Generator makers and repair shops still lay the heavy copper on salient-pole rotors by hand, with the crane turning the rotor. It is slow, and turns come out loose. They need a rotor coil winder that lays insulated wire straight onto each pole. It must also give the operator a safe place at the pole to insulate it, anchor the wire and tie it off, and go on to the next pole without the crane.

We expect to sell 10 a year. The winder works one shift a day in a heated workshop, inside the customer's interlocked fence, on flat concrete in which no pit may be dug. ISO 12100 applies.

We build heavy special machines: machining, gear cutting, plate and sheet work, welding, heat treatment, painting and wiring. Foundries, forges, plastics moulders and dealers in drives, guides and hydraulics supply us.

| Item | Target or limit |
|---|---|
| Rotor | to 5,000 kg and 900 mm across |
| Shaft | 1,300 to 2,500 mm long, ends 70 to 160 mm thick, with centre threads M24, or M30 from 130 mm; bare for 400 mm at one end, 200 mm at the other |
| Coil | to 900 mm long, 200 to 380 mm from the shaft's centreline |
| Small rotors | 450 mm across, shaft 70 mm, 500 kg; coil 90 to 160 mm from the centreline |
| Pole's middle to centre of gravity | to 150 mm along the shaft |
| Wire | 3 to 6 mm, round or flat; pull to 1,000 N |
| Winding speed | at least 8 turns a minute |
| Pole's middle above the operator's feet | adjustable, 1,000 to 1,400 mm |
| People and tools | 400 kg |
| Space | 6.5 × 6.5 m, 5.2 m high |
| Heaviest lift when installing | 6.3 t |
| Supply | 380 V, 63 A; air at 6 bar |
| Works cost | €250,000 |

The designer's answer:

## What the rotor asks

A 5,000 kg rotor weighs 49 kN. If the pole lies 150 mm from the centre of gravity, turning about that pole takes 49 × 0.15 = 7.4 kN m. The wire adds about 0.5 kN m: 1,000 N at half a coil's length. Twice in every turn the shaft also stands on end, so its weight has to be held along the shaft as well as across it.

## Turn the wire or turn the rotor

A flyer could carry the wire round a resting rotor, and nothing heavy would move. But it twists the wire once a turn, and flat wire can't take that. So the rotor turns.

On a level turntable an unbalanced rotor would cost no torque. Yet the pole would lie in the middle of a circle 4.5 m across, and the operator would need a bridge over it. I choose a level spindle instead. The rotor lies along a beam and turns end over end, with its pole toward the operator.

## A tall circle without a pit

The beam is 4,380 long and 1,000 high. Its rounded corners sweep a radius of 2,240. With the spindle at 2,360 they pass 120 above the floor, through an opening in the base plate, and reach 4,600 at the top.

The stairs stand beside the track. At its near end their 1,150 would make the machine 6,780 long, more than the bay allows.

## Holding a shaft that stands on end

Two vices could grip both journals. At a friction of 0.15, each would need 49 / (4 × 0.15) = 82 kN of clamping force, and nothing would turn the rotor to its next pole. So the two ends get different jobs:

- **Tail carriage:** a taper collet grips the shaft, and a draw bolt backs it up. For shafts under 130 its tip is M24, which would see 49,000 / 353 = 139 N/mm² if it bore everything. Behind the chuck a self-locking worm gearbox, 61:1, indexes the poles.
- **Head carriage:** two jaws with greased bronze liners carry the journal, which turns and slides in them. Each jaw screw gives 2π × 75 N m × 0.27 / 3 mm = 42 kN. Half the rotor is 24.5 kN.

With the beam upright, the tail screw, Tr40×7, carries the whole rotor. Its lead angle is 3.5°, so it locks itself. Ball screws would run more easily but leave the rotor to brakes alone, so safety and the cost aim favour plain screws with bronze nuts here and in the jaws.

The rotor's axis lies 670 from that screw: 49 × 0.67 = 33 kN m. Guide blocks 430 apart share it at about 38 kN each, hence rails of size 65.

Small rotors go into an offset seat and offset liners, 100 ahead of the chuck's axis. This brings their coils to 190 to 260, within the wire's reach.

## Spindle and drive

Rotor, beam and faceplate overhang the front bearing and bend the spindle with about 82 kN m, using estimated masses. Just behind that bearing the spindle is 280 thick with a 140 bore, and sees about 41 N/mm². Four rollers under the 2,000 mm faceplate take a share; their eccentric pins set them against its rim.

A 15 kW servo drives through 30:1 and 5:1: 95 × 150 × 0.92 = 13.1 kN m at 10 rpm. After rotor and wire, 5.2 kN m remain for carriages that stand off centre.

The beam turns the same way hundreds of times, so cables would wind up. Power, signals and air pass a slip ring and the spindle's bore.

## Laying the wire

A traverse of 250 lays wire from 180 to 430 ahead of the chuck's axis. The braked wheel has a radius of 180, and with 6 mm wire its 200 N m hold 200 / 0.183 = 1,090 N. A sprung felt clamp gives about 170 N ahead of it, and 283° of polyurethane-lined wheel has to multiply that by six.

## Bringing a person to the pole

A fixed stage suits one body height. A scissor lift moves the floor from 780 to about 1,735, where a sensor stops it. At its lowest it rises 6.5 mm for each millimetre of ram. People, platform and half the scissor, about 1,105 kg, then need 70 kN from two 63 mm cylinders, or 112 bar before friction and without the buffer springs' help. The relief valve opens at 160.

The lift stands on a deck that slides 800. With a rotor in the machine, a safety sensor keeps the deck at least 580 back, which leaves 300 or more between railing and rotor.

## Made ten times a year

Patterns for castings this large would not pay at ten a year. Frames are laser- or flame-cut plate and sawn tube, welded. Headstock, beam and carriages are stress-relieved, then bored and milled in as few set-ups as possible, so weld distortion doesn't reach bearings or rails. Spindle, gears and pins are turned from alloy or carbon steel.

Guides, screws, bearings, servos, gearboxes, cylinders, power pack, slip ring, brake and electrics are bought. Headstock, faceplate and beam bolt together, so that each can be lifted alone.

## Order of assembly

1. Level the base on its eight jack screws; bolt on headstock and cradle.
2. Fit spindle, drive, gear and slip ring, then faceplate and rollers. Lay the spindle's cables before the beam hides them.
3. Bolt on the beam; fit rails, tail carriage and head carriage.
4. Set the cabinet, track, deck, scissor and platform, then the wire stand.
5. Wire, close the covers, test earths and load-test.

## Check

- **Rotor mass:** not shown. Fatigue at the spindle's fillets and the tail screw's ends, under daily one-shift use, must be worked out, then 5,000 kg load-tested.
- **Diameter:** met. The nearest part beside the rotor's body is the head carriage's plate, 463 from the rotor's axis; the rotor's surface lies at 450.
- **Shaft:** met for poles up to 150 from the shaft's middle, without reserve on the longest shaft. Its ends then lie 500 to 1,400 from the spindle's axis; the chuck's floor can stand 480 to 1,400 from it, the jaws 195 to 1,685. The head motor needs about 345 of the 400 bare at one end, the chuck about 150 of the 200 at the other. Collet and liners are bored for each shaft.
- **Coils, small rotors:** the wire reaches them all. With the chuck uppermost, the offset seat holds a small rotor by friction alone and is to be load-tested; such rotors are indexed by hand. The seat must also hold the shaft by its centre thread, yet let it turn.
- **Unbalance and speed:** 10 rpm beats the 8 asked, if the torque suffices. That isn't shown: with the carriages far off centre, their own unbalance may use up the 5.2 kN m. Their moments must be added up, and a counterweight fitted if need be.
- **Wire:** the brake holds 1,090 N; grip on the lining is to be tested, and the brake's heat worked out from the wire's speed, then tested.
- **Working height:** met, about 625 to 1,580 for the 1,000 to 1,400 asked.
- **People and tools:** with 400 kg the rams need 112 of 160 bar before friction; arms and pins are still to be worked out, then load-tested.
- **Space:** met but for the wire's pay-off: 5.63 × 5.89 m and 4.6 m high with the beam turning, against 6.5 × 6.5 and 5.2, and no pit. The pay-off stands apart; its place in the 0.61 m left has still to be laid out.
- **Heaviest lift:** met; headstock with spindle and drive is estimated at 4.95 t, against 6.3.
- **Supply:** current not shown. 27.8 kW is 42 A before losses and power factor, so the drives' input currents must be added up against 63 A. Air is met: the rail clamps open at 4 of 6 bar.
- **ISO 12100:** the risk assessment is still to be done.
- **Cost:** not costed; parts and hours must be priced against €250,000. Welded plate, plain screws and bought units serve it.

Weak spots, all still open:

- The railing is 915 high, below the customary 1,100. That eases reaching over it, but the floor rises to 1,735, so it must grow to 1,100; reaching a pole set low then has to be tried.
- The deck's stop suits the largest rotor, so small ones are a longer reach: about 490 from the railing, against 365. It needs a second position for them.
- The load on the tail screw reverses in every turn. Its end threads depend on locknuts tightened to 70 kN. If one breaks, the rotor could drop along the beam, so the tail carriage needs a lock that holds both without the screw, still to be worked out.
- The swept circle is guarded only by the customer's fence. The operator works inside it, so presence sensors on platform and floor must stop the beam, save for slow jogging by pedal with the floor clear and the deck no nearer than the stop for that rotor. Winding then has to be started from outside.

## A turning beam with people beside it

The model that follows still lacks the higher railing, the carriage lock, the sensors with their outside start, the offset seat's new hold and the deck stop's second position. All five hold up its release.

design.py (build123d, millimetres) builds the pieces and their assembly, and ends with product, the parts list, where each made piece names the folder of its shop programs. Part 1 of 11:

FILE: design.py
"""Vertical generator rotor coil winder: a turning beam on a headstock, a sliding scissor platform and a wire stand."""

import itertools
from collections import namedtuple
from math import acos, asin, atan2, cos, degrees, hypot, pi, radians, sin, sqrt, tan

from build123d import *


def grid(us, vs):
    return [(u, v) for u in us for v in vs]


def corners(across, along):
    return grid((-across / 2, across / 2), (-along / 2, along / 2))


def row(count, pitch, middle=0):
    return [middle + (i - (count - 1) / 2) * pitch for i in range(count)]


def about(size, middle=0):
    return (middle - size / 2, middle + size / 2)


def square(size, middle):
    return about(size, middle[0]), about(size, middle[1])


def polar(radius, angle):
    return (radius * cos(radians(angle)), radius * sin(radians(angle)))


def circle(diameter, count, start=0):
    return [polar(diameter / 2, start + i * 360 / count) for i in range(count)]


def shifted(places, du, dv):
    return [(u + du, v + dv) for u, v in places]


def both_halves(half):
    """An outline that is symmetric about u = 0."""
    return half + [(-corner[0], *corner[1:]) for corner in reversed(half)]


SIDES = (-1, 1)
PLAY = 0.05  # running clearance, taken off the shaft
SNUG, TIGHT, HEAVY_TIGHT = 0.015, 0.04, 0.08  # interference: ball bearings, dowels and keys; bushes and the cone that is set; large rings and nylon
WELD_FIT = 0.4  # play of a cut hole round what is welded into it
KEYWAY_R = 0.5
EDGE_BREAK = (0.2, 0.5)  # cut edges of sheet and plate are dressed by hand before welding and painting; they are drawn square

# ---- Main sizes. x runs along the track toward the column, y along the beam.
AXIS_Y = 1260  # middle plane of column and decks
AXIS_Z = 2360  # spindle height
TREAD, TREAD_W, SEAM = 3, 1000, 2  # chequer plate; the gap left for the weld between two sheets
CHEQUER_PITCH, CHEQUER = 43, (44, 8, 1.5)  # its lugs are embossed, at twice the pitch of rolled ones
CHEQUER_BORDER, CHEQUER_CLEAR = 48, 25  # from a lug's middle to the plate's edge, and to what stands on the plate
NOSING_LUG_L, NOSING_LUG_Z, NOSING_LUGS = 22, 36, 45  # a row of shorter lugs on the top tread's folded edge
WALL = 3  # frame tubes
RAILING_WALL = 2

# ---- Track and stairs
TRACK_L, TRACK_W = 2700, 2600
TRACK_TUBE_W, TRACK_TUBE_H = 40, 60
TRACK_FOOT, TRACK_FOOT_H = 100, 20
TRACK_TOP = TRACK_FOOT_H + TRACK_TUBE_H
TRACK_CROSS_X = row(5, 450, TRACK_L / 2)
ANCHOR_EAR, TRACK_ANCHOR = 50, (0, 75)  # for a floor anchor M12
RAIL_PAD_H = 15
TRACK_RAIL_Y = (TRACK_TUBE_W / 2, TRACK_W - TRACK_TUBE_W / 2)
TRACK_RAIL_Z = TRACK_TOP + RAIL_PAD_H
TRACK_RAIL_HOLES = grid(row(34, 80), [0])  # without their plastic caps
STAIR_L, STAIR_W = 2030, 1150
STEP_Y, STEP_GOING, STEP_RISE, STEP_TOP = 2850, 300, 165, 520
STRINGER_X = row(4, (STAIR_L - TRACK_TUBE_W) / 3, STAIR_L / 2)
HANDRAIL_W, HANDRAIL_H = 30, 60
HANDRAIL_TOP, HANDRAIL_SLOPE = 1440, 20
HANDRAIL_X = (HANDRAIL_H / 2, STAIR_L - HANDRAIL_H / 2)
PACK_X, PACK_Y = 290, STEP_Y + STEP_GOING / 2  # the tank's face on the valve block
PACK_AXIS = 105
PACK_HOLES = shifted(corners(100, 140), 170, 0)  # IEC 90S feet
PACK_FLANGE_HOLES, PACK_GRIP = shifted(corners(126, 126), 0, PACK_AXIS), (-4, 70)
PACK_PORTS, PACK_PORT_Y = [(35, 260), (20, 220), (40, 190)], -86
SLIDE_COILS, SLIDE_COIL_END, LIFT_COILS, LIFT_COIL_END = grid((-40, 40), [245]), 135, grid([30], (245, 190)), 140  # each has an M12 socket
PUMP_GLAND = (275, -20, PACK_AXIS + 98)
PUMP_SHELF_T = 8

# ---- Decks
DECK_X, DECK_L, DECK_W = 1785, 1940, 3070  # middle, size along x, size along y
DECK_TUBE = 50
DECK_Z = 252  # underside of the sliding deck
DECK_TOP = DECK_Z + DECK_TUBE + TREAD
DECK_SPINE_X = 800
BUFFERS = corners(810, 1380)
DECK_CROSS_Y = (TRACK_RAIL_Y[0] - AXIS_Y, BUFFERS[0][1], 0, BUFFERS[1][1], TRACK_RAIL_Y[1] - AXIS_Y)
PLATFORM_CROSS_Y = [(a + b) / 2 for a, b in zip(DECK_CROSS_Y, DECK_CROSS_Y[1:])]  # further bearers under the floor that people stand on
RISERS = grid(row(2, 1400, DECK_X), TRACK_RAIL_Y)
RISER_H, SOLE_T = 100, 15
PAD_W, PAD_T, FOOT_PAD_L = 40, 10, 1650
SLIDE_STROKE, SLIDE_CLOSED = 800, 1000  # cylinder 50/28
SLIDE_PORTS = (54, SLIDE_CLOSED - 94)
SLIDE_SWITCHES, SLIDE_SWITCH_Y = ((100, 130), (SLIDE_CLOSED - 120, SLIDE_CLOSED - 150)), 38  # along the barrel, each toward its socket; from the axis
PORT_R, HOSE_BORE, HOSE_TAIL = 50, 8, 50  # G3/8 banjos for hoses DN 8: from a cylinder's axis, bore, length with the crimped sleeve
TRACK_HOLE, DECK_HOLE, PLATFORM_HOLE = (1200, 2200), (80, 300), (350, -1430)  # for hoses and cables
TRACK_SLOT, DECK_HOLE_D = (140, 180, 25), 100
GLAND_D, GLAND_BORE = 32, 24  # M32x1.5, in the pendant and in the platform's floor
FOOT_SWITCH, FOOT_SWITCH_GLAND = (0, -1250, CHEQUER[2]), (0, -140, 30)
SLIDE_PIN_X, SLIDE_PIN_H = 850, 72
KEEPER_SINK = 17.92  # countersunk for ISO 10642 M8
SLIDE_PIN_Z = TRACK_TOP + TREAD + SLIDE_PIN_H
RAM_PAD_T = DECK_Z - SLIDE_PIN_Z - SLIDE_PIN_H
RAM_BRACKET_HOLES, RAM_FORK_W, RAM_FORK_GAP = grid((-72, 0), (-46, 46)), 66, 31
RAM_BASE_X, RAM_BASE_W, RAM_BASE_T = (-90, 30), 120, 12
BUFFER_PLATE, BUFFER_PLATE_T = 190, 15
BUFFER_PITCH, BUFFER_BAR_T = 140, 12
BUFFER_HOLES = corners(BUFFER_PITCH, BUFFER_PITCH)
BUFFER_BOLTS = [hole for x, y in BUFFERS for hole in shifted(BUFFER_HOLES, x, y)]
BUFFER_POST_H, BUFFER_SPRING_L, BUFFER_STUB_L = 195, 395, 75
BUFFER_SPRING_D, BUFFER_WIRE, BUFFER_COILS, BUFFER_PRELOAD = 78, 8, 13, 25
BUFFER_ROD_D, BUFFER_GUIDE_L, BUFFER_THREAD_L = 20, 50, 32
BUFFER_TRAVEL = BUFFER_SPRING_L - BUFFER_POST_H - BUFFER_STUB_L

# ---- Scissor
ARM_L, ARM_T, ARM_W, ARM_END_R = 2880, 20, 156, 42
DOUBLER_L, DOUBLER_T, DOUBLER_SINK = 1040, 15, 22.4  # countersunk for ISO 10642 M10
DOUBLER_HOLES = grid((-490, -130, 130, 490), (-60, 0, 60))
TIE_HOLES = grid((105 - ARM_L / 2, ARM_L / 2 - 105), [0])
CENTRE_BUSH, END_BUSH = (40, 46), (30, 36)  # bore, outside
TIE_ROD_D, TIE_STUD_L = 35, ARM_T + 22
NIPPLE_SUNK, UNDERCUT_L = 4, 3  # in and under the pins' heads
INNER_X, OUTER_X = 785, 815  # the arms' middle planes, from the deck's middle
CENTRE_HEAD_PLAY, THRUST_PLAY = 1.8, 0.8  # end play under a centre pin's head and at its thrust washer, for four plates as rolled
PIVOT_Y, PIVOT_H = -165, 125  # fixed pins; their height over the deck
CLEVIS_H, CLEVIS_BASE_T = 60, 12
CLEVIS_W, CLEVIS_L = 100, 110
CLEVIS_GAP, CLEVIS_OUT = 21, 61
CLEVIS_HOLES = corners(80, 90)
FOOT_BLOCK_HOLES = grid([0], (-35, 35))
RISE = 515  # lower to upper pins
ARM_ANGLE = degrees(asin(RISE / ARM_L))
SPAN = sqrt(ARM_L**2 - RISE**2)
PIVOT_Z = DECK_TOP + PIVOT_H
PLATFORM_Z = PIVOT_Z + RISE + PIVOT_H  # underside of the work deck
SHOE_RAIL_L, SHOE_RAIL_END = 700, 2790
SHOE_RAIL_HOLES = grid(row(12, 60), [0])
UPPER_RAIL_L, UPPER_RAIL_HOLES = 380, grid(row(6, 60), [0])  # under the platform
LIFT_FOOT, LIFT_FOOT_D = (490, -52), 30  # the cylinders' lower shaft: along and across the outer arms; its seat in them
OUTER_DOUBLER_HOLES = [(y, z) for y, z in DOUBLER_HOLES if y < LIFT_FOOT[0] or z >= 0]
LIFT_HEAD = (1150, 55)  # their upper shaft: along and across the inner arms
LIFT_LUG_T, LIFT_STUB_D = 25, CENTRE_BUSH[0]
LIFT_X, LIFT_EYE_W = 720, 50
LIFT_CLOSED, LIFT_STROKE, LIFT_PORT, LIFT_PISTON = 690, 280, 192, (200, 250)  # cylinders 63/40
LIMIT_Y, LIMIT_H, LIMIT_GAP, LIMIT_LUG_T = 2430, 60, 3, 8  # a sensor ends the rise when a shoe comes before it
SENSOR_D, SENSOR_L, SENSOR_NOSE = 18, 60, 20  # M18x1
ZONE_LUG_H, ZONE_LUG_W = 115, 40
ZONE_FLAG_L, ZONE_FLAG_H, ZONE_FLAG_Y = 260, 70, DECK_CROSS_Y[1]  # a safety sensor sees a flag under the deck only while the railing is clear of the rotor
CHOCK_L, CHOCK_W, CHOCK_T, CHOCK_REACH = 250, 40, 30, 80  # for service, a chock flips onto the rail behind each lower shoe of the raised lift
CHOCK_CHEEK, CHOCK_PLAY, ABUTMENT_T, ABUTMENT_EDGE = 18, 0.2, 15, 20
CHOCK_TIP = CHOCK_REACH + CHOCK_W / 2

# ---- Railing, gates, pendant
POST_W, POST_H, RAILING_H = 30, 50, 915
LONG_POSTS = row(13, (DECK_W - POST_W) / 12)
GATEWAY = 1610
END_POSTS = row(8, (GATEWAY + POST_W) / 7)
POST_X, POST_Y = (DECK_L - POST_H) / 2, (DECK_W - POST_H) / 2
LONG_POST_PLACES = grid((-POST_X, POST_X), LONG_POSTS)
END_POST_PLACES = grid(END_POSTS, [-POST_Y]) + grid((END_POSTS[0], END_POSTS[-1]), [POST_Y])
HINGE_R, HINGE_L = 10, 90
GATE_L, GATE_H = 780, 885
GATE_OPEN = (95, 60)
GATE_HINGE_Z = (-300, 300)
BOLT_D, BOLT_H, BOLT_THROW, BOLT_KNOB_X = 14, 13, 55, -95  # it ties the two gates in line
GATE_SWITCH_X, GATE_SWITCH_T, GATE_SWITCH_GAP, GATE_SWITCH_HOLES = (-35, 35), 14, 2, grid((-11, 11), [12])
POLE_X, POLE_D, POLE_L = 380, 48, 475
POLE_FOOT_HOLES = grid((-60, 60), [0])
PENDANT_W, PENDANT_D, PENDANT_H, PENDANT_R = 280, 100, 290, 18
PENDANT_SHEET, PENDANT_LEAN, PENDANT_Z = 2, 11, 505
PENDANT_BACK_HOLES = shifted(grid(about(PENDANT_W - 20), row(3, 82)) + grid(row(2, 100), about(PENDANT_H - 20)), 0, PENDANT_H / 2)
PENDANT_SOCKET_HOLES, POLE_SOCKET_D, POLE_FOOT_T = corners(50, 50), 68, 10
PENDANT_GLAND = (70, -20)
GATE_SOCKET = (28, -GATE_SWITCH_T / 2, 22)  # M8
STRIP_X, STRIP_Y, STRIP_L, STRIP_Z = 40, -25, 150, 254  # terminals under the pendant's top
STRIP_WAYS, STRIP_ROWS = 28, about(8, STRIP_Y - 8)  # each way has a rear and a front entry
STRIP_HOLES = grid(row(2, 100, STRIP_X), [STRIP_Y])
SCREEN_Z, SCREEN_DEPTH, SCREEN_SOCKET = 175, 36, (-80, 130)
SCREEN_HOLES = shifted(corners(244, 192), 0, SCREEN_Z)
BUTTONS = grid(row(5, 48), [45])  # the first is the emergency stop

# ---- Column base
BASE_X, BASE_L, BASE_W = 2790, 2840, 3160
BASE_TUBE, BASE_WALL, BASE_PLATE_T, BASE_TOP = 100, 6, 20, 160
BASE_FOOT, BASE_FOOT_T = 300, 20
MIDDLE_FOOT_X, MIDDLE_FOOT_Y = 3765, (-1120, -720, 720, 1120)  # at the cradle's front, ahead of the loaded column's centre of gravity
BASE_TUBE_Z = BASE_TOP - BASE_PLATE_T - BASE_TUBE
BASE_FEET = grid((BASE_X + BASE_FOOT / 2, BASE_X + BASE_L - BASE_FOOT / 2), row(2, BASE_W - BASE_FOOT)) + grid([MIDDLE_FOOT_X], MIDDLE_FOOT_Y)
JACK_D, JACK_PITCH, JACK_BORE, JACK_HEAD, JACK_NUT = 36, 2, 17.5, (46, 18), (55, 18)  # hollow for a floor anchor M16; flats and height
JACK_Z, LEVELLING_SHOE_T = (12, 90), 18
BASE_CROSS_X = (3870, 4100, 5090)  # under the cradle and the two bearing walls
BASE_STRINGER_Y = [y for middle in MIDDLE_FOOT_Y for y in about(2 * BASE_TUBE, middle)]  # each middle foot lies under two stringers and a cross tube
REEL = (3110, -190)  # an empty wire reel stands on the base
PIT_X, PIT_W = (3380, 3800), 1100  # room for the beam's corners
BASE_EYES = grid((3200, 5300), MIDDLE_FOOT_Y[1:3])  # M24 for eye bolts

# ---- Cradle
CRADLE_X, CRADLE_D, CRADLE_W, CRADLE_T = 3815, 260, 3070, 20
CRADLE_FOOT_T = 22
CRADLE_Z = BASE_TOP + CRADLE_FOOT_T
SHELF_Z, SHOULDER_Z, SHOULDER_LEAN = 700, 1355, 19
HORN_Z = 2300
HORN_Y = CRADLE_W / 2 - (HORN_Z - SHOULDER_Z) * tan(radians(SHOULDER_LEAN))
SEAT_R = 1025
CRADLE_RIB_Y = (-1030, -640, -290, 290, 640, 1030)
CRADLE_BOLTS = [(x, s * y) for s in SIDES for x, y in grid([70], (200, 460, 840, 1200, 1440)) + [(170, 1440)]]
CRADLE_TIES = both_halves(grid((680, 840), (860, 1060)))  # by these the headstock's front hangs on the cradle, which stands over the middle feet
COVER_T, COVER_SEAM = 3, 1020
SIDE_COVER_HOLES = (grid([1045], row(7, 152, 1270)) + grid((1045, 1195, 1345, 1495), [725]) + grid([1505], row(4, 152, 1042))
                    + [(1505 - rise * tan(radians(SHOULDER_LEAN)), SHOULDER_Z + rise) for rise in row(6, 170, 455)])
MIDDLE_COVER_HOLES = grid(row(12, 158), [725]) + grid((-985, 985), (1000, 1300)) + grid((-760, 760), [1425])
ROLLER_ANGLES = (-120, -100, -80, -60)
ROLLER_R, ROLLER_FLANGE_R, ROLLER_FLANGE_T, ROLLER_L = 70, 95, 9, 104
ROLLER_X, ROLLER_PIN_SEAT, ROLLER_ROOT_R = 3838, 64, 2
ROLLER_THROW, ROLLER_PIN_SPIGOT, ROLLER_PIN_COLLAR, ROLLER_PIN_PROUD = 2, 40, 58, 12  # the pins are eccentrics
ROLLER_PIN_TURNS = [angle + (90 if angle > -90 else -90) for angle in ROLLER_ANGLES]  # in the middle of their throw

# ---- Headstock and main drive
HEADSTOCK_X, HEADSTOCK_L, HEADSTOCK_W = CRADLE_X + CRADLE_D, 1525, 2060
HEADSTOCK_TOP = 2900
FLOOR_T, ROOF_T, SIDE_T, BEARING_WALL_T, REAR_T = 25, 10, 12, 25, 10
WALL_Z = BASE_TOP + FLOOR_T
WALL_H = HEADSTOCK_TOP - ROOF_T - WALL_Z
WALL_W = HEADSTOCK_W - 2 * SIDE_T
REAR_WALL_X = 5080
HEADSTOCK_BOLTS = grid((110, 380, 1150, 1420), (-940, 940))
HEADSTOCK_DOWELS, DOWEL_D = [(245, -940), (1285, 940)], 20
HEADSTOCK_EYES, LIFTING_BAR = grid((475, 925), [0]), 60  # M30 for eye bolts
WEB_Y, WEB_T, WEB_Z = 320, 20, 2000  # two webs tie the bearing walls beside the spindle
TRAY_W, TRAY_D, TRAY_T, TRAY_Z = 350, 30, 2, (320, 2220)
TRAY_SLOT_PITCH, TRAY_TIE_Z = 40, row(7, 300, sum(TRAY_Z) / 2)
WALL_GROMMET_D, SLIP_RING_LOOMS = 80, {"beam motor": (80, -15), "beam signal": (150, 15)}  # the socket's place along the slip ring; the loom's height over the axis
STATOR_SOCKET_R, STATOR_AIR_PORT, ROTOR_OUTLET, ROTOR_AIR_PORT = 125, (116, 0, 185), (-12, 0, 45), (24, 0, 45)
CABLE_ARM_W, CABLE_ARM_L, CABLE_ARM_Y = 50, 260, 755  # it carries both looms past the main gear
LUBE_D, LUBE_ARM_T, LUBE_REACH = 10, 20, 50  # M10x1; from the arm to the gear's tips
HATCH_W, HATCH_H, HATCH_Z = 1500, 2300, 1700
HATCH_HOLES = grid(row(2, HATCH_W + 40), row(3, 1000)) + grid([0], row(2, HATCH_H + 40))
ROOF_HATCH_X, ROOF_HATCH_L, ROOF_HATCH_W = 1250, 360, 1120  # a crane's sling reaches gear and gearbox through the roof
ROOF_HATCH_HOLES = grid(about(ROOF_HATCH_L + 34, ROOF_HATCH_X), row(3, 520))
GREASE_POINTS = grid((4600, 4660), [1400])  # the spindle bearings are greased from outside
AIR_UNIT = (5290, 1570)
AIR_UNIT_HOLES = grid((-85, 85), [20])
FRONT_BEARING, FRONT_BEARING_X = (300, 460, 100), 4075  # 32060 X
REAR_BEARING, REAR_BEARING_X = (260, 400, 87), 5073  # 32052 X
LOCKNUT_X = REAR_BEARING_X + REAR_BEARING[2]
CUP_WIDTHS, CAGE_ROOM = {FRONT_BEARING: 74, REAR_BEARING: 65}, 15  # the cups are narrower than the bearings; free room behind them
SPINDLE_BORE, BOSS_WALL, BOSS_LEAD, BOSS_BACK = 140, 70, 25, 39
NOSE_SEAL, INNER_SEAL = (340, 380, 20), (280, 320, 20)  # DIN 3760
CLOSING_RING_Z, CLOSING_RING_PLAY = (-14, 10), 0.2  # spigot and flange of the bearings' covers, from the boss's face
LOCK_Y, LOCK_D, LOCK_SEAT_D, LOCK_STROKE, LOCK_FACE_X = -780, 60, 62, 50, 4130  # a pin locks the beam level for loading
LOCK_SLEEVE_D, LOCK_HOLES, LOCK_PORTS = 130, corners(56.5, 56.5), (-90, -13)  # ISO 21287, bore 63
LOCK_ROD_PITCH = 1.25  # its rod thread M12x1.25
LOCK_SWITCHES, LOCK_SWITCH_Y = ((-12, -80), (12, -30)), 46  # reed switches under the cylinder
AIR_VALVE, CLAMP_VALVE, AIR_HOLE = (4450, 2200), (4800, 1900), (5020, 1570)  # for the lock pin and for the rail clamps
CLAMP_TUBE_HOLE = (-990, 90)  # in the rear wall, from the spindle's axis
AIR_VALVE_HOLES, VALVE_Y, VALVE_TEE_Z, VALVE_SOCKET = grid((-18, 18), [0]), 11, -30, (95, 30)
GEAR_X, GEAR_HUB_L, GEAR_BORE, PINION_BORE = 5200, 120, 220, 90
GEAR_FACE, GEAR_WINDOWS, GEAR_WINDOW_D = 100, circle(610, 6), 140
GEAR_MODULE, GEAR_TEETH, PINION_TEETH, GEAR_BACKLASH = 10, 100, 20, 0.25
GEAR_KEY, PINION_KEY = (50, 28, 17), (25, 14, 9)  # DIN 6885: width, height, depth in the shaft
GEAR_KEY_L, GEAR_KEY_ANGLES = 110, (0, 180)  # two keys, each flush with the hub's end
DRIVE_Z = AXIS_Z - GEAR_MODULE * (GEAR_TEETH + PINION_TEETH) / 2
MAIN_RATIO, MAIN_REDUCER_L, MAIN_SUN = 30, 330, 50
MAIN_REDUCER_HOLES = circle(360, 8, 22.5)
REDUCER_PILOT, REDUCER_SEAT_D, REDUCER_SEAT = 300, 410, BEARING_WALL_T - 2  # a spot face on the rear wall
END_PLATE_T = 25
END_PLATE_HOLES = circle(180, 4, 45)
SLIP_RING_HOLES, SLIP_RING_BORE, SLIP_RING_SPIGOT = circle(250, 3), 100, 20
SLIP_RING_X = GEAR_X + GEAR_HUB_L + END_PLATE_T
FACEPLATE_X, FACEPLATE_D, FACEPLATE_T = 3850, 2000, 80
FACEPLATE_BOLTS, SPINDLE_FLANGE, SPINDLE_FLANGE_T, SPINDLE_PILOT = circle(460, 12, 15), 540, 70, 300
FACEPLATE_EYES = grid((-150, 150), [880])  # M30 for swivel eyes
ROLLERS = [polar(FACEPLATE_D / 2 + ROLLER_R, angle) for angle in ROLLER_ANGLES]
CABINET_X, CABINET_W, CABINET_D, CABINET_H, CABINET_SHEET = 4300, 1000, 450, 1800, 2
CABINET_Y = HEADSTOCK_W / 2 + 10
CABINET_BOLTS = shifted(corners(800, 310), CABINET_W / 2, CABINET_D / 2)
CABLE_SLOT_L, CABLE_SLOT_W, CABLE_SLOT_Y = 400, 80, 200
ENTRIES = {  # the entry grommet has a hole for each cable or loom: its place, its diameter. The front row goes to terminals, the rear row to the drives
    "pendant": (-175, 18, 14), "track": (-147, 18, 18.5), "pump": (-124, 18, 8), "earth": (-102, 18, 15.5), "stand": (-78, 18, 13.5), "headstock": (150, 18, 12.5), "mains": (178, 18, 20.5),
    "traverse encoder": (-55, -18, 6.5), "traverse motor": (-35, -18, 8.5), "main encoder": (30, -18, 6), "beam signal": (58, -18, 16.5), "beam motor": (90, -18, 20.5), "main motor": (125, -18, 20.5),
}
HEADSTOCK_SLOT_Y = 700
MAIN_AMPLIFIER, INDEX_AMPLIFIER, SMALL_AMPLIFIER = (230, 400, 250), (120, 280, 220), (75, 200, 190)  # width, height, depth
AMPLIFIER_Z, AMPLIFIER_X = 1290, [810, 630] + row(5, -80, 370)  # their undersides; their middles
DRIVE_PORT_Y, DRIVE_PORT_H = 95, 4  # terminals and sockets under the drives, each over a slot of the duct
DRIVE_PORTS = {"mains": (-30, 14, 44), "motor": (-10, 14, 44), "control": (10, 12, 24), "encoder": (30, 14, 32)}  # from the drive's middle; width, length
MAIN_DRIVE_PORTS = {"mains": (-60, 80, 20), "control": (-10, 12, 24), "encoder": (10, 14, 32), "motor": (70, 80, 50)}
BUS_PORT = 55  # under a drive's top
RESISTOR_PLACE, RESISTOR_L, RESISTOR_PORT = (350, 1640), 400, 130  # the main drive takes its leads so far from the panel
RESISTOR_HOLES = grid(about(RESISTOR_L - 16), [0])
DUCT_W, DUCT_D, DUCT_WALL, DUCT_PITCH, DUCT_SLOT = 80, 80, 2, 20, 13
DUCT_X, DUCT_FOOT, DUCT_Z = 380, 250, row(3, 320, 770)  # two upright ducts, from the panel's middle, and their lower ends; three across
DIN_RAIL_Z, DIN_RAIL_L = (930, 610, 320), 660
WAY, POLE_PITCH, CLAMP_Y, COIL_CLAMP_Y = 5, 18, 35, 60  # pitch of control and of power terminals; their entries' height over the panel
DEVICES = {  # rail, places on it, width, height, depth, pitch of the terminals
    "Controller": (1, [-170], 240, 110, 90, WAY), "Safety relay": (1, [50], 135, 100, 115, WAY), "Tension amplifier": (1, [180], 72, 90, 70, WAY), "Power supply": (0, [-270], 85, 125, 130, WAY),
    "Main breaker": (0, [200], 54, 85, 75, POLE_PITCH), "Breaker": (0, [260, -40, -100], 54, 85, 75, POLE_PITCH),
    "Contactor": (0, [120, 40], 55, 115, 130, POLE_PITCH), "Pump starter": (0, [-180], 45, 115, 95, 15), "Terminal strip": (2, [0], 480, 60, 62, WAY),
}
EARTH_BAR = row(3, DUCT_PITCH, 40)  # the strip's three earth terminals for 16 mm2
ISOLATOR_PLACE, CABINET_STOP_PLACE, FAN_PLACE, OUTLET_PLACE = (330, 1050), (330, 1250), (280, 300), (330, 1600)  # on the rear side wall
FENCE_PLACE, KEY_SWITCH_PLACE, EARTH_PLACE, STRAP_PLACE = (330, 850), (330, 710), (380, 560), (400, 780)
ISOLATOR_HOLES, ISOLATOR_H, ISOLATOR_CLAMPS, FILTER_CUTOUT, FAN_DEPTH = grid((-24, 24), [0]), 90, -55, 177, 90
LATCH_X = 80
DIN_RAIL_HOLES = grid(row(2, DIN_RAIL_L - 40), [0])
DOOR_W, DOOR_H, DOOR_D, DOOR_HINGE_X = 930, 1760, 25, CABINET_W - 45

# ---- Beam; y and z are counted from the spindle axis
BEAM_X, BEAM_L, BEAM_H, BEAM_D = 3420, 4380, 1000, 350
RIM, BEAM_BACK_T, BEAM_CORNER_R = 40, 30, 35
BEAM_FLOOR_X = BEAM_X + BEAM_D - BEAM_BACK_T
BEAM_INSIDE = BEAM_L - 2 * RIM
RIM_HOLES_LONG, RIM_HOLES_END = row(23, 194), row(6, 184)
RIB_Z, RIB_W, RIB_X = 215, 80, 3573
RIB_SHOULDER = 8  # the rails' datum edge
BEAM_RAIL_L = 4280
BEAM_RAIL_HOLES = grid(row(29, 150), [0])
BEAM_BOLT_Y, BEAM_BOLT_Z = (270, 425, 580, 735, 840), 430
BEAM_SIDE_BOLTS = corners(1880, 180)
BEAM_BOLTS = both_halves(grid(BEAM_BOLT_Y, (-BEAM_BOLT_Z, BEAM_BOLT_Z))) + BEAM_SIDE_BOLTS
BEAM_DOWELS, DIAMOND_LAND = grid((-935, 935), [0]), 3  # one round and one diamond pin
BEAM_PIN_SHANK, BEAM_PIN_DEPTH = 16, 32  # the pins' holes are so deep in faceplate and beam
BEAM_EYES = grid([200], (-750, 750))  # M20 for swivel eyes
TERMINAL_BOX = (3570, -100)
TERMINAL_BOX_HOLES = grid([0], (-150, 150))
TERMINAL_LID_HOLES = shifted(corners(380, 90), 0, -55)
GLAND_Y, POWER_GLAND_Z, ENCODER_GLAND_Z = row(6, 30, -77), -52, -84  # earth wire, then the five servos: a gland for each cable
LOOM_D, LOOM_GLAND = 27.5, (50, -68)
POWER_GLANDS, ENCODER_GLANDS = (5, 6.5, 6.5, 6.5, 8.5, 10.5), (5.5, 6.5, 5.5, 6.5, 5.5)  # the bores to which they are drawn shut
GLAND_SIZES = {7: (15, 20), 11: (20, 24), 28: (46, 42)}  # largest cable: flats and height of the gland, M12, M16 and M40
BOX_TERMINAL_X, BOX_TERMINAL_Y, BOX_TERMINAL_Z, BOX_WAYS = 17, 0, (-16, -30), 46  # front face and middle of the terminals; the entries of the loom and of the servos
BEAM_HOLE, BEAM_HOLE_D, BEAM_HOLE_LINING = (-160, -120), 80, 5  # the head carriage's and the tail servo's cables come through the beam's back here

# ---- Carriages; x is counted from the rotor's axis
ROTOR_X = 2990
LARGEST_ROTOR, HEAD_ROOM, DECK_OVERRUN = 1000, 300, 15  # across; the gap that the railing keeps from it at any height (ISO 13854); the deck's way after its valve shuts
DECK_CLEAR = DECK_X + DECK_L / 2 + DECK_OVERRUN + HEAD_ROOM + LARGEST_ROTOR / 2 - ROTOR_X  # with a rotor in the machine the deck stays this far back, or further
ZONE_LUG = (DECK_X - DECK_CLEAR, AXIS_Y + ZONE_FLAG_Y + LIMIT_LUG_T / 2 + LIMIT_GAP + SENSOR_NOSE)
RAIL_FOOT = RIB_X - ROTOR_X
BEAM_FLOOR = BEAM_FLOOR_X - ROTOR_X
HEAD_SADDLE_Y, SADDLE_H, SADDLE_T, SADDLE_GRIP = (-235, 285), 560, 30, 13.5
SADDLE_BACK = RAIL_FOOT - 90
SADDLE_FACE = SADDLE_BACK - SADDLE_T
SADDLE_LAND = SADDLE_BACK + 5  # between the blocks' milled seats
SADDLE_BLOCKS = corners(210, 2 * RIB_Z)
SADDLE_HOLES = [hole for y, z in SADDLE_BLOCKS for hole in shifted(corners(70, 76), y, z)]
HEAD_Y, HEAD_TRAVEL = -90, 1490
RAIL_CLAMPS, RAIL_CLAMP_L, RAIL_CLAMP_HOLES = grid([245], (-RIB_Z, RIB_Z)), 70, corners(40, 76)  # they, and not the rack, hold the head carriage while the beam turns
RAIL_CLAMP_SCREWS = [hole for y, z in RAIL_CLAMPS for hole in shifted(RAIL_CLAMP_HOLES, y, z)]
RAIL_CLAMP_PORT, RAIL_CLAMP_PORT_Y = (RAIL_CLAMP_L / 2 + 18, 72), about(24)  # two push-in ports on one passage
JAW_Y, JAW_STROKE, JAW_SET = -105, 90, 65  # the jaws' middle plane on the saddle; their stroke, and how far open they stand on the largest shaft
JAW_RAIL_Y, JAW_RAIL_L = 93, SADDLE_H
JAW_RAIL_HOLES = grid(row(11, 52.5), [0])  # a roller rail has half the pitch of a ball rail
JAW_BLOCK_Z = (-185, 95)  # half the rotor puts 36 kN on each block
JAW_SEAT = SADDLE_FACE - 70
JAW_HOLES = [hole for z in JAW_BLOCK_Z for hole in shifted(corners(60, 80), JAW_RAIL_Y, z)]
JAW_T, JAW_ARM_H, JAW_LEAD = 90, 100, 3  # arm and slide are each so thick
JAW_SLIDE_X, JAW_SLIDE_Z, JAW_SLIDE_END, JAW_FILLET, JAW_GRIP = 220, (-240, 150), 45, 6, 25
JAW_NUT_Z = 35  # the nut's flange lies behind the jaw's lug, and bears the rotor's weight
VEE_SLOPE, SMALLEST_SHAFT, LARGEST_SHAFT, JAW_GAP = 30, 70, 180, 5
LINER_T, LINER_W, LINER_L, LINER_BACK, LINER_SCREW_Z = 10, 140, 80, 48, 76
LINER_GREASE_Y = 22  # from the liner's screw to its grease way
JAW_AXIS, JAW_BRACKET_Z, JAW_SOLE_T, JAW_BRACKET_HOLES = 85, (38, 205), 33, grid((-27, 27), (55, 112))  # the screw over the saddle; the bracket along it
JAW_STOP_H, JAW_STOP_W, JAW_STOP_T = 50, 70, 30  # between the shut jaws
BRACKET_AXIS, BRACKET_FACE, BRACKET_BEARING_Z = 70, 245, 150  # servo bracket of the traverse; the jaws' brackets have their bearing at the same place
BRACKET_MOTOR = BRACKET_FACE + 40  # the motor's shaft ends in the coupling's hub, 1 short of the disc
BRACKET_HOLES, BRACKET_PILOT = grid((-27, 27), (70, 120)), (BRACKET_MOTOR - 7, BRACKET_MOTOR)
COUPLING_D, COUPLING_Z, COUPLING_HUB_L, BRACKET_SET_SCREW_Z = 56, (191, 251), 22, 202
SCREW_COLLAR, SCREW_SQUARE = (34, 7), 16
SADDLE_LEDGE = 4  # the jaws' rails lie against it, and their brackets bear on it with the rotor's weight
THRUST_25, THRUST_30 = (25, 57, 28), (30, 72, 38)  # double angular-contact thrust bearings
RACK_MODULE, RACK_TEETH, RACK_PINION_TEETH, HEAD_RATIO = 4, 130, 32, 64
RACK_PITCH = pi * RACK_MODULE
RACK_X, RACK_W = 585, 40
RACK_Z = RIB_W / 2 - RIB_Z
RACK_HOLES = grid(row(6, 300), [14])
HEAD_DRIVE = (120, RACK_Z + RACK_W - RACK_MODULE + RACK_MODULE * RACK_PINION_TEETH / 2)
HEAD_DRIVE_TURN = 12
RACK_Y = HEAD_Y + HEAD_DRIVE[0] - 59 * RACK_PITCH
CUP_D, CUP_DEPTH, CUP_FLOOR_T, HEAD_REDUCER_L, HEAD_SUN = 140, 95, 12, 170, 20
PLANETARY_HOLES = circle(100, 4, 45)  # planetary 120
DOG_Y, DOG_W, STOP_PAD_W, STOP_PAD_H, STOP_PAD_T, STOP_PAD_Z = -210, 60, 110, 150, 40, 100
STOP_PAD_Y = (HEAD_Y + DOG_Y + DOG_W + STOP_PAD_W / 2, HEAD_Y + DOG_Y - HEAD_TRAVEL - STOP_PAD_W / 2)
STOP_PAD_HOLES = grid((-28, 28), [0])
TROUGH_Y, TROUGH_L, TROUGH_H = -1040, 1460, 150
TROUGH_HOLES = grid(row(2, 1350), [70])
CHAIN_Y, CHAIN_W, CHAIN_T, CHAIN_R, CHAIN_PITCH = -1330, 88, 35, 70, 45
CHAIN_HOLES = grid((-25, 25), [260])
CHAIN_END_T, CHAIN_BRACKET_T, CHAIN_END_HOLES = 7, 6, grid((-30, 30), [15])
TAIL_Y, TAIL_TRAVEL = 1010, 920  # the rotor's other end needs the tail carriage
TAIL_SADDLE_Y, TAIL_SADDLE_T = (-430, 210), 55
TAIL_FACE = SADDLE_BACK - TAIL_SADDLE_T
TAIL_BLOCKS = shifted(corners(2 * RIB_Z, 2 * RIB_Z), sum(TAIL_SADDLE_Y) / 2, 0)  # a rail span apart, for the rotor's overhang
TAIL_SADDLE_HOLES = [hole for y, z in TAIL_BLOCKS for hole in shifted(corners(70, 76), y, z)]
TAIL_SCREW_X, TAIL_SCREW_Z, TAIL_SCREW_Y, TAIL_LEAD = 670, -77, 215, 7  # Tr40x7 locks itself under the rotor's 54 kN when the beam stands upright
TAIL_NUT_Y, TAIL_NUT_L, TAIL_NUT_BODY = -105, 130, 60  # the bracket has a nut in each face
NUT_FOOT, NUT_FOOT_W, NUT_FOOT_T, NUT_BRACKET_TIP = about(280, TAIL_NUT_L / 2), (-150, 50), 40, 60  # along and across the screw
NUT_FOOT_HOLES = grid((-115, 15), about(220, TAIL_NUT_L / 2))
TAIL_STOP, TAIL_END_Y = 60, 2106
FLAT_CHAIN_X, FLAT_CHAIN_R, FLAT_CHAIN_W, FLAT_CHAIN_T = 607, 150, 34, 25  # for the index servo's two cables
FLAT_CHAIN_MOVING, FLAT_CHAIN_FIXED = 35, TAIL_TRAVEL // 2 + 60
FLAT_CHAIN_Y = TAIL_Y + TAIL_NUT_Y - FLAT_CHAIN_MOVING
FLAT_CHAIN_HOLES, FLAT_CHAIN_END_HOLES = grid([0], (FLAT_CHAIN_FIXED - 40, FLAT_CHAIN_FIXED - 15)), grid([0], (80, 105))
CHANNEL, CHANNEL_T, CHANNEL_L, CHANNEL_Y = 40, 2, 1080, (320, -1880)  # one on each rib guides a strand, however the beam stands
CHANNEL_HOLES = [(0, 30)] + shifted(FLAT_CHAIN_HOLES, 0, FLAT_CHAIN_Y - CHANNEL_Y[0])
TAIL_MODULE, TAIL_TEETH, TAIL_PINION_TEETH, TAIL_BACKLASH = 3, 59, 35, 0.1
TAIL_GEAR_Y, TAIL_MOTOR_Y, TAIL_GEAR_FACE, TAIL_GEAR_L, TAIL_SET_SCREW_Z = 148, 125, 20, 32, 26
TAIL_MOTOR_Z = TAIL_SCREW_Z + TAIL_MODULE * (TAIL_TEETH + TAIL_PINION_TEETH) / 2
GEAR_CASE_X, GEAR_CASE_Y = (-98, BEAM_FLOOR - TAIL_SCREW_X), (-68, TAIL_MOTOR_Z - RACK_Z)  # the room of the tail gears, from the motor's axis
GUARD_T, GUARD_D, GUARD_HOLES, GUARD_CABLE_WAY = 2, 66, grid((0, 170), [10]), (30, 36)
FIXED_BLOCK, BLOCK_SUNK = (-14, 104), 5  # one at each end of the screw, which hangs from the upper one
BLOCK_POCKET = (FIXED_BLOCK[0] - 0.5, FIXED_BLOCK[1])  # its inner wall takes the thrust, its outer wall stands clear
FIXED_BLOCK_HOLES, SCREW_BLOCK_W = grid((-50, 50), (14, 50, 86)), 126
SCREW_ENDS, FITTING_WASHER = ((TAIL_SCREW_Y, 1), (TAIL_END_Y, -1)), (30, 42, 2.5)  # the bearings' outer faces; DIN 988
RING_NUT_D, RING_NUT_PITCH, RING_NUT_RELIEF, RING_NUT_HOLES = 76, 1.5, (-1, 3), circle(64, 4, 45)
PEDESTAL_Y, PEDESTAL_FACE_T, PEDESTAL_R = -400, 30, 165
PEDESTAL_INSIDE, PEDESTAL_T = 250, 25
INDEXER_BORE, INDEXER_SPIGOT = 240, 3  # a spigot on the pedestal carries the indexer's radial load
INDEXER_HOLES = [polar(142.5, angle) for angle in row(6, 45, 180)]
INDEXER_L, WORM_X, WORM_Z, WORM_FLANGE, INDEX_RATIO = 100, 149, 50, 260, 61
CHUCK_HOLES, CHUCK_D, CHUCK_L, CHUCK_SPIGOT = circle(150, 6, 15), 280, 140, 30
CHUCK_BORE, CHUCK_FLOOR, CHUCK_TAPER = 190, 30, 6  # the bore widens from its floor, so many degrees a side
COLLET_Z, COLLET_FLANGE, COLLET_SLIT = 45, (CHUCK_L + 4, CHUCK_L + 29), 4
GRIP_CIRCLE = 244
GRIP_HOLES, RELEASE_HOLES = circle(GRIP_CIRCLE, 8, 22.5), circle(GRIP_CIRCLE, 2, 90)
DRAW_BOLT_WAY = 60  # room for its socket spanner

DRAW_THREAD, DRAW_KEEPER, DRAW_REACH = (-CHUCK_SPIGOT, 25), (-CHUCK_SPIGOT, 15 - CHUCK_SPIGOT), 55  # its thread; the M30 in the chuck that only keeps it there; its way into the shaft
DRAW_D, DRAW_HEAD = 30, (41, 15)  # DIN 332-2 for the largest shaft; flats and height
SMALL_ROTOR_OFFSET = 100  # a rotor of 400 is held this far ahead of the chuck's axis, so that its coil, 80 to 170 from its own axis, clears the tail carriage
OFFSET_SEAT_T, OFFSET_NOSE_W, OFFSET_SCREW_X, OFFSET_LINER_L = 29, 60, -150, 40
OFFSET_SEAT_PLACE, OFFSET_LINER_PLACES = (3560, 1380), grid([3290], (1290, 1440))  # this tooling is kept on the base

# ---- Wire stand
STAND_X, STAND_Y, STAND_L, STAND_W, STAND_TOP = 2580, 4230, 470, 600, 610
STAND_PLATE_T, STAND_FOOT_T, STAND_ANCHOR = 20, TRACK_FOOT_H, (42, 42)
TRAVERSE = 250
TRAVERSE_RAIL_Y, TRAVERSE_RAIL_L = (70, 370), 460
TRAVERSE_RAIL_HOLES = grid(row(8, 60), [0])
TRAVERSE_BLOCKS = [(0, TRAVERSE_RAIL_Y[0])] + grid((-45, 45), TRAVERSE_RAIL_Y[1:])
TRAVERSE_HOLES = [hole for x, y in TRAVERSE_BLOCKS for hole in shifted(corners(45, 57), x, y)]
TRAVERSE_SLIDE_L, TRAVERSE_SLIDE_T, TRAVERSE_SLIDE_Y = 180, 20, (20, 440)
TRAVERSE_SCREW_Y, TRAVERSE_NUT_X, TRAVERSE_LEAD = 520, -45, 5
UPRIGHT_X, UPRIGHT_Y, UPRIGHT_T = -70, 220, 25  # the wire is laid from 180 to 430 off the chuck's axis, clear of the tail carriage
WHEEL_Z, PULLEY_Z = 290, 720
BRAKE_HOLES, BRAKE_PILOT, BRAKE_SOCKET, STUD_HOLE = circle(160, 4, 45), 100, (0, 0, -172), 20.2
WHEEL_DRUM_R, WHEEL_WEB, WHEEL_DISH = 180, (35, 165), 22
PULLEY_LIP, PULLEY_ROOT, STUD_FLATS, STUD_FLATS_L = (100, 8), (85, 16), 24, 7
INLET_X, INLET_Z, INLET_POST_T, EYELET_D = UPRIGHT_X - 68, WHEEL_Z + WHEEL_DRUM_R + 3, 15, 22  # the wire runs onto the wheel's top
WHEEL_LINING_T, WHEEL_LINING_Z = 4, (12, 48)  # on polyurethane, 283 degrees of wrap multiply the felt clamp's 170 N by 7 or more
FELT_W, FELT_T, FELT_Y, FELT_PLATE_W, FELT_PLATE_L, FELT_PLATE_T = 40, 20, (12, 72), 90, 80, 6
FELT_HOLES = grid((-33, 33), [sum(FELT_Y) / 2])
PAD_SPRING_D, PAD_SPRING_WIRE, PAD_SPRING_COILS, PAD_SPRING_L, PAD_SPRING_FREE = 15, 2.2, 7, 32, 45  # 210 N each
WASHER_8 = (8.4, 16, 1.6)  # ISO 7089
WIRE_GUARD_X, WIRE_GUARD_Y, WIRE_GUARD_Z, WIRE_GUARD_HOLES = -94, (-60, 190), (410, 835), grid([0], (550, 790))  # from the upright's middle
SCREW_COVER_X, SCREW_COVER_Y, SCREW_COVER_H, SCREW_COVER_HOLES = (-215, 125), (470, 570, 598), 112, grid((-180, 90), [587])
STOP_POST, STOP_POST_W, STOP_POST_T, STOP_BOX_Z, STOP_BOX_D = (175, 595), 70, 8, 380, 55
STOP_BOX_HOLES, STOP_GLAND_Y, STOP_GLAND_Z = grid((-24, 24), [0]), STOP_POST_W / 2 + 18, 20

# ---- Cable ways
TIE_MOUNT_L, TIE_MOUNT_W, TIE_MOUNT_H, TIE_MOUNT_T, TIE_PAD_W = 30, 12, 12, 2.5, 26
FLOOR_DUCT_H, FLOOR_TRAY_H, FLOOR_DUCT_T = 38, 18, 2
FLOOR_DUCT_X, FLOOR_DUCT_Y = (2200, 5020), (2875, 3045)  # along the far side of the base, from the stairs to the cabinet
CABINET_LEG, MAINS_LEG, STAND_LEG, GAP_LEG = ((4590, FLOOR_DUCT_X[1]), 2845), ((4940, FLOOR_DUCT_X[1]), 4600), ((3120, 3250), 4600), ((2715, 2775), 760)  # its legs: their sides, their open ends
BASE_TRAY, TRACK_TRAY, STAIR_TRAY_END = (CABINET_LEG[0], 1930), ((1000, 1290), 2280), 800  # open trays go on under base, track and stairs
DUCT_BOLTS, DUCT_BRACKET_W, DUCT_BRACKET_T = grid((3050, 4200), [2700]), 40, 6
SLOT_LANES = row(4, 32, TRACK_HOLE[0])  # up through the track's slot: the slide's two hoses, the sensors' loom, the lift's hose
TRACK_TIE_PLACES = {"slot": grid(SLOT_LANES, [2010]), "sensors": grid(SLOT_LANES[2:3], (1500, 1100, 850)), "slide switch": [(1480, 1340)], "loop": grid((1650, 1950), [1690]),
                    "pendant": grid(row(3, -380, 2130), [420])}
DECK_TIE_PLACES = {"hose": [(-120, DECK_HOLE[1])], "sensor along": grid([-60], (520, 980)), "sensor across": grid((200, 530), [LIMIT_Y - AXIS_Y])}

# ---- Catalogue sizes
PITCH = {4: 0.7, 5: 0.8, 6: 1, 8: 1.25, 10: 1.5, 12: 1.75, 16: 2, 20: 2.5, 24: 3, 30: 3.5}
CAP_HEAD = {4: (7, 3), 5: (8.5, 4), 6: (10, 5), 8: (13, 6), 10: (16, 8), 12: (18, 10), 16: (24, 14), 20: (30, 17), 24: (36, 19)}  # head, key
HEX_HEAD = {6: (10, 4, 5.2), 8: (13, 5.3, 6.8), 10: (16, 6.4, 8.4), 12: (18, 7.5, 10.8), 16: (24, 10, 14.8), 20: (30, 12.5, 18), 24: (36, 15, 21.5)}  # flats, head, nut
RAILS = {25: (23, 22, 7, 11, 9), 30: (28, 26, 9, 14, 12), 45: (45, 38, 14, 20, 17), 65: (63, 53, 18, 26, 22)}  # width, height, hole, counterbore, its depth
BLOCKS = {  # rail, height, width, length, holes along and across, thread, its depth, gap to the bed
    "flange 25": (25, 36, 70, 84, corners(45, 57), 8, 12, 5.5),
    "flange 30": (30, 42, 90, 98, corners(52, 72), 10, 16, 6),
    "long 45": (45, 70, 86, 187, corners(80, 60), 10, 17, 9.5),
    "square 65": (65, 90, 126, 200, corners(70, 76), 16, 24, 15),
}
SERVOS = {  # frame: hole circle, hole, spigot, its height, shaft, its length, key, flange thickness
    130: (145, 9, 110, 6, 22, 55, (6, 6, 3.5), 12),
    180: (200, 13.5, 114.3, 3.2, 35, 79, (10, 8, 5), 18),
    220: (235, 13.5, 200, 4, 55, 110, (16, 10, 6), 20),
}
SOCKET_RECESS = 3
SERVO_SOCKETS = {80: (20, 14), 130: (28, 22), 180: (28, 22), 220: (40, 22)}  # frame: outside of the power and the signal socket, for plugs M12 to M40
MAIN_SERVO_SIZE, INDEX_SERVO_SIZE, TAIL_SERVO_SIZE, SMALL_SERVO_SIZE = (220, 520), (180, 330), (130, 235), (130, 205)  # frame, length
JAW_GEAR, JAW_GEAR_L, JAW_GEAR_FLANGE_T, JAW_GEAR_SPIGOT, JAW_GEAR_HOLES = 90, 130, 10, 80, circle(100, 4, 45)  # planetary square 90, two stages, with its motor adapter
JAW_SERVO_SIZE = (80, JAW_GEAR_L + 120)  # servo 80, and the length of both
JAW_SHAFT, JAW_KEY, JAW_SHAFT_IN = 19, (6, 6, 3.5), 35  # the screw's end in the gear's hollow output
NUTS = {  # DIN 69051: body, flange, its thickness, flats, hole, holes
    20: (36, 58, 10, 44, 6.6, [polar(23.5, a + b) for a in (0, 180) for b in (-45, 0, 45)]),
    25: (40, 62, 10, 48, 6.6, [polar(25.5, a + b) for a in (0, 180) for b in (-45, 0, 45)]),
    40: (63, 93, 14, 70, 9, [polar(39, a + b) for a in (0, 180) for b in (-45, -15, 15, 45)]),
}
BEARING_6204, BEARING_6210 = (20, 47, 14), (50, 90, 20)
END_WASHER = (13, 55, 6)
CIRCLIP_57 = (60, 50, 2)  # DIN 472: groove, free edge, thickness
LOCKNUT_25, LOCKNUT_30 = (25, 38, 12), (30, 48, 20)  # ZM 25, and the heavy AM 30


def servo_holes(frame):
    return circle(SERVOS[frame][0], 4, 45)


# ---- Features. Places across an axis are (y, z) for X, (x, z) for Y and (x, y) for Z.
CUT = Mode.SUBTRACT
CENTRE = [(0, 0)]


def point(axis, level, place):
    u, v = place
    return {"X": (level, u, v), "Y": (u, level, v), "Z": (u, v, level)}[axis]


def block(x, y, z, mode=Mode.ADD):
    """A cuboid between three pairs of limits."""
    with Locations((sum(x) / 2, sum(y) / 2, sum(z) / 2)):
        Box(abs(x[1] - x[0]), abs(y[1] - y[0]), abs(z[1] - z[0]), mode=mode)


def boss(axis, diameter, span, places=CENTRE, mode=Mode.ADD):
    """Cylinders along an axis."""
    with Locations([point(axis, sum(span) / 2, place) for place in places]):
        Cylinder(diameter / 2, abs(span[1] - span[0]), rotation={"X": (0, 90, 0), "Y": (90, 0, 0), "Z": (0, 0, 0)}[axis], mode=mode)


def drill(axis, diameter, span, places=CENTRE):
    boss(axis, diameter, span, places, CUT)


def socket_shell(axis, diameter, span, places=CENTRE):
    """The shell of a round socket, gland or push-in fitting, whose mouth lies at the span's end; its insert is left solid"""
    boss(axis, diameter, span, places)
    drill(axis, 0.6 * diameter, (span[1], span[1] + (SOCKET_RECESS if span[0] > span[1] else -SOCKET_RECESS)), places)


def blind_hole(diameter, span, places=CENTRE):
    """Along z from its mouth to its floor, with the drill's point."""
    tip = span[1] + 0.3 * diameter * (1 if span[1] > span[0] else -1)
    drill("Z", diameter, span, places)
    with Locations([Location((*place, (span[1] + tip) / 2), (180 * (tip < span[1]), 0, 0)) for place in places]):
        Cone(diameter / 2, 0, abs(tip - span[1]), mode=CUT)


def rounded_face(plane, outline):
    """A sketch of corners (u, v) or (u, v, radius)."""
    with BuildSketch(plane) as face:
        Polygon([corner[:2] for corner in outline], align=None)
        for u, v, radius in (corner for corner in outline if len(corner) == 3):
            fillet(face.vertices().sort_by_distance((u, v, 0))[0], radius)
    return face.sketch


def prism(axis, outline, span, mode=Mode.ADD):
    """An outline extruded along an axis."""
    plane = {"X": Plane.YZ.offset(min(span)), "Y": Plane.XZ.offset(-max(span)), "Z": Plane.XY.offset(min(span))}[axis]
    extrude(rounded_face(plane, outline), abs(span[1] - span[0]), dir=plane.z_dir, mode=mode)


def oblong(u, v, radius):
    return [(u[0], v[0], radius), (u[1], v[0], radius), (u[1], v[1], radius), (u[0], v[1], radius)]


def turn(profile, mode=Mode.ADD):
    """A profile of (radius, z) revolved about z."""
    revolve(rounded_face(Plane.XZ, profile), Axis.Z, mode=mode)


def ring_profile(bore, outside, span, edge):
    """A ring's section with its four edges chamfered."""
    a, b, (low, high) = bore / 2, outside / 2, span
    return [(a, low + edge), (a + edge, low), (b - edge, low), (b, low + edge), (b, high - edge), (b - edge, high), (a + edge, high), (a, high - edge)]


def lead_in(diameter, level, depth):
    """A chamfer on the mouth of a bore along z; its depth has the sign of the way in."""
    turn([(0, level), (diameter / 2 + abs(depth), level), (diameter / 2 - abs(depth), level + 2 * depth), (0, level + 2 * depth)], CUT)


def countersink(diameter, hole, thickness, places=CENTRE):
    """Cones of 90 degrees in both faces of a plate that lies across x."""
    with Locations([Location((s * thickness / 2, *place), (0, -90 * s, 0)) for s in SIDES for place in places]):
        Cone(diameter / 2, hole / 2, (diameter - hole) / 2, align=(Align.CENTER, Align.CENTER, Align.MIN), mode=CUT)


def hexagon(flats, span, mode=Mode.ADD):
    prism("Z", circle(flats / cos(radians(30)), 6), span, mode)


def key_top(diameter, key):
    """From the axis to the back of a DIN 6885 key."""
    return diameter / 2 + key[1] - key[2]


def keyway_floor(diameter, key):
    return key_top(diameter, key) + 0.3


def keyway_outline(diameter, key, *radius):
    floor, half = keyway_floor(diameter, key), key[0] / 2
    return [(0, -half), (floor, -half, *radius), (floor, half, *radius), (0, half)]


def keyed_bore(diameter, key, span, *radius):
    """A bore along z with a keyway toward +x; in a hardened hub its corners have a radius."""
    drill("Z", diameter, span)
    prism("Z", keyway_outline(diameter, key, *radius), span, CUT)


def fitted_key(diameter, key, span):
    """The key that comes in a bought shaft."""
    block((0, key_top(diameter, key)), about(key[0]), span)


def tooth_side(module, teeth, backlash):
    """Root fillet and involute flank as a hob of 20 degrees cuts them: (radius, angle from the middle of the gap)."""
    pitch_r, pressure, corner = module * teeth / 2, radians(20), 0.2 * module
    base_r, depth, gap = pitch_r * cos(pressure), 1.25 * module - corner, (pi * module / 2 + backlash) / 2

    def root(normal):
        across, out = depth / tan(normal) + corner * cos(normal), pitch_r - depth - corner * sin(normal)
        return hypot(across, out), degrees((gap - depth * tan(pressure) - corner / cos(pressure) - depth / tan(normal)) / pitch_r + atan2(across, out))

    def flank(radius):
        angle = acos(base_r / radius)
        return radius, degrees(gap / pitch_r + tan(angle) - angle - tan(pressure) + pressure)

    roots = [root(radians(normal)) for normal in (90, 72, 55, 40, 28, 20)]
    start, end = roots[-1][0], pitch_r + 1.1 * module
    return roots, roots[-1:] + [flank(start + (end - start) * (i / 4) ** 1.5) for i in (1, 2, 3, 4)]


def spur_teeth(module, teeth, span, backlash, rim_bore=None):
    """A wheel about z, with a tooth on +x."""
    root, flank = tooth_side(module, teeth, backlash)
    with BuildSketch() as gap:
        with BuildLine():
            for side, curve in grid(SIDES, (root, flank)):
                Spline([polar(radius, side * angle) for radius, angle in curve])
            for radius, angle in (root[0], flank[-1]):
                CenterArc((0, 0), radius, -angle, 2 * angle)
        make_face()
    with BuildSketch(Plane.XY.offset(span[0])) as face:
        Circle(module * (teeth + 2) / 2)
        if rim_bore:
            Circle(rim_bore / 2, mode=CUT)
        with PolarLocations(0, teeth, 180 / teeth):
            add(gap.sketch, mode=CUT)
    extrude(face.sketch, span[1] - span[0], dir=(0, 0, 1))


def box_tube(length, width, height, wall, start=0, end=0):
    """Tube along x, from y = 0 to its width, centred in height. Mitres shorten the side at y = width."""
    with BuildPart() as tube:
        prism("X", oblong((0, width), about(height), 1.5 * wall), (0, length))
        prism("X", oblong((wall, width - wall), about(height - 2 * wall), 0.5 * wall), (0, length), CUT)
        if start or end:
            prism("Z", [(0, 0), (length, 0), (length - width * tan(radians(end)), width), (width * tan(radians(start)), width)], about(height + 2), Mode.INTERSECT)
    return tube.part


def flat(x, y, z):
    """Plain bar or plate."""
    with BuildPart() as bar:
        block(x, y, z)
    return bar.part


def chequer_lug(place, length=CHEQUER[0]):
    _, width, height = CHEQUER
    return Solid.make_wedge(length, height, width, height, height, length - height, width - height, Plane(place * Location((-length / 2, width / 2, 0), (90, 0, 0))))
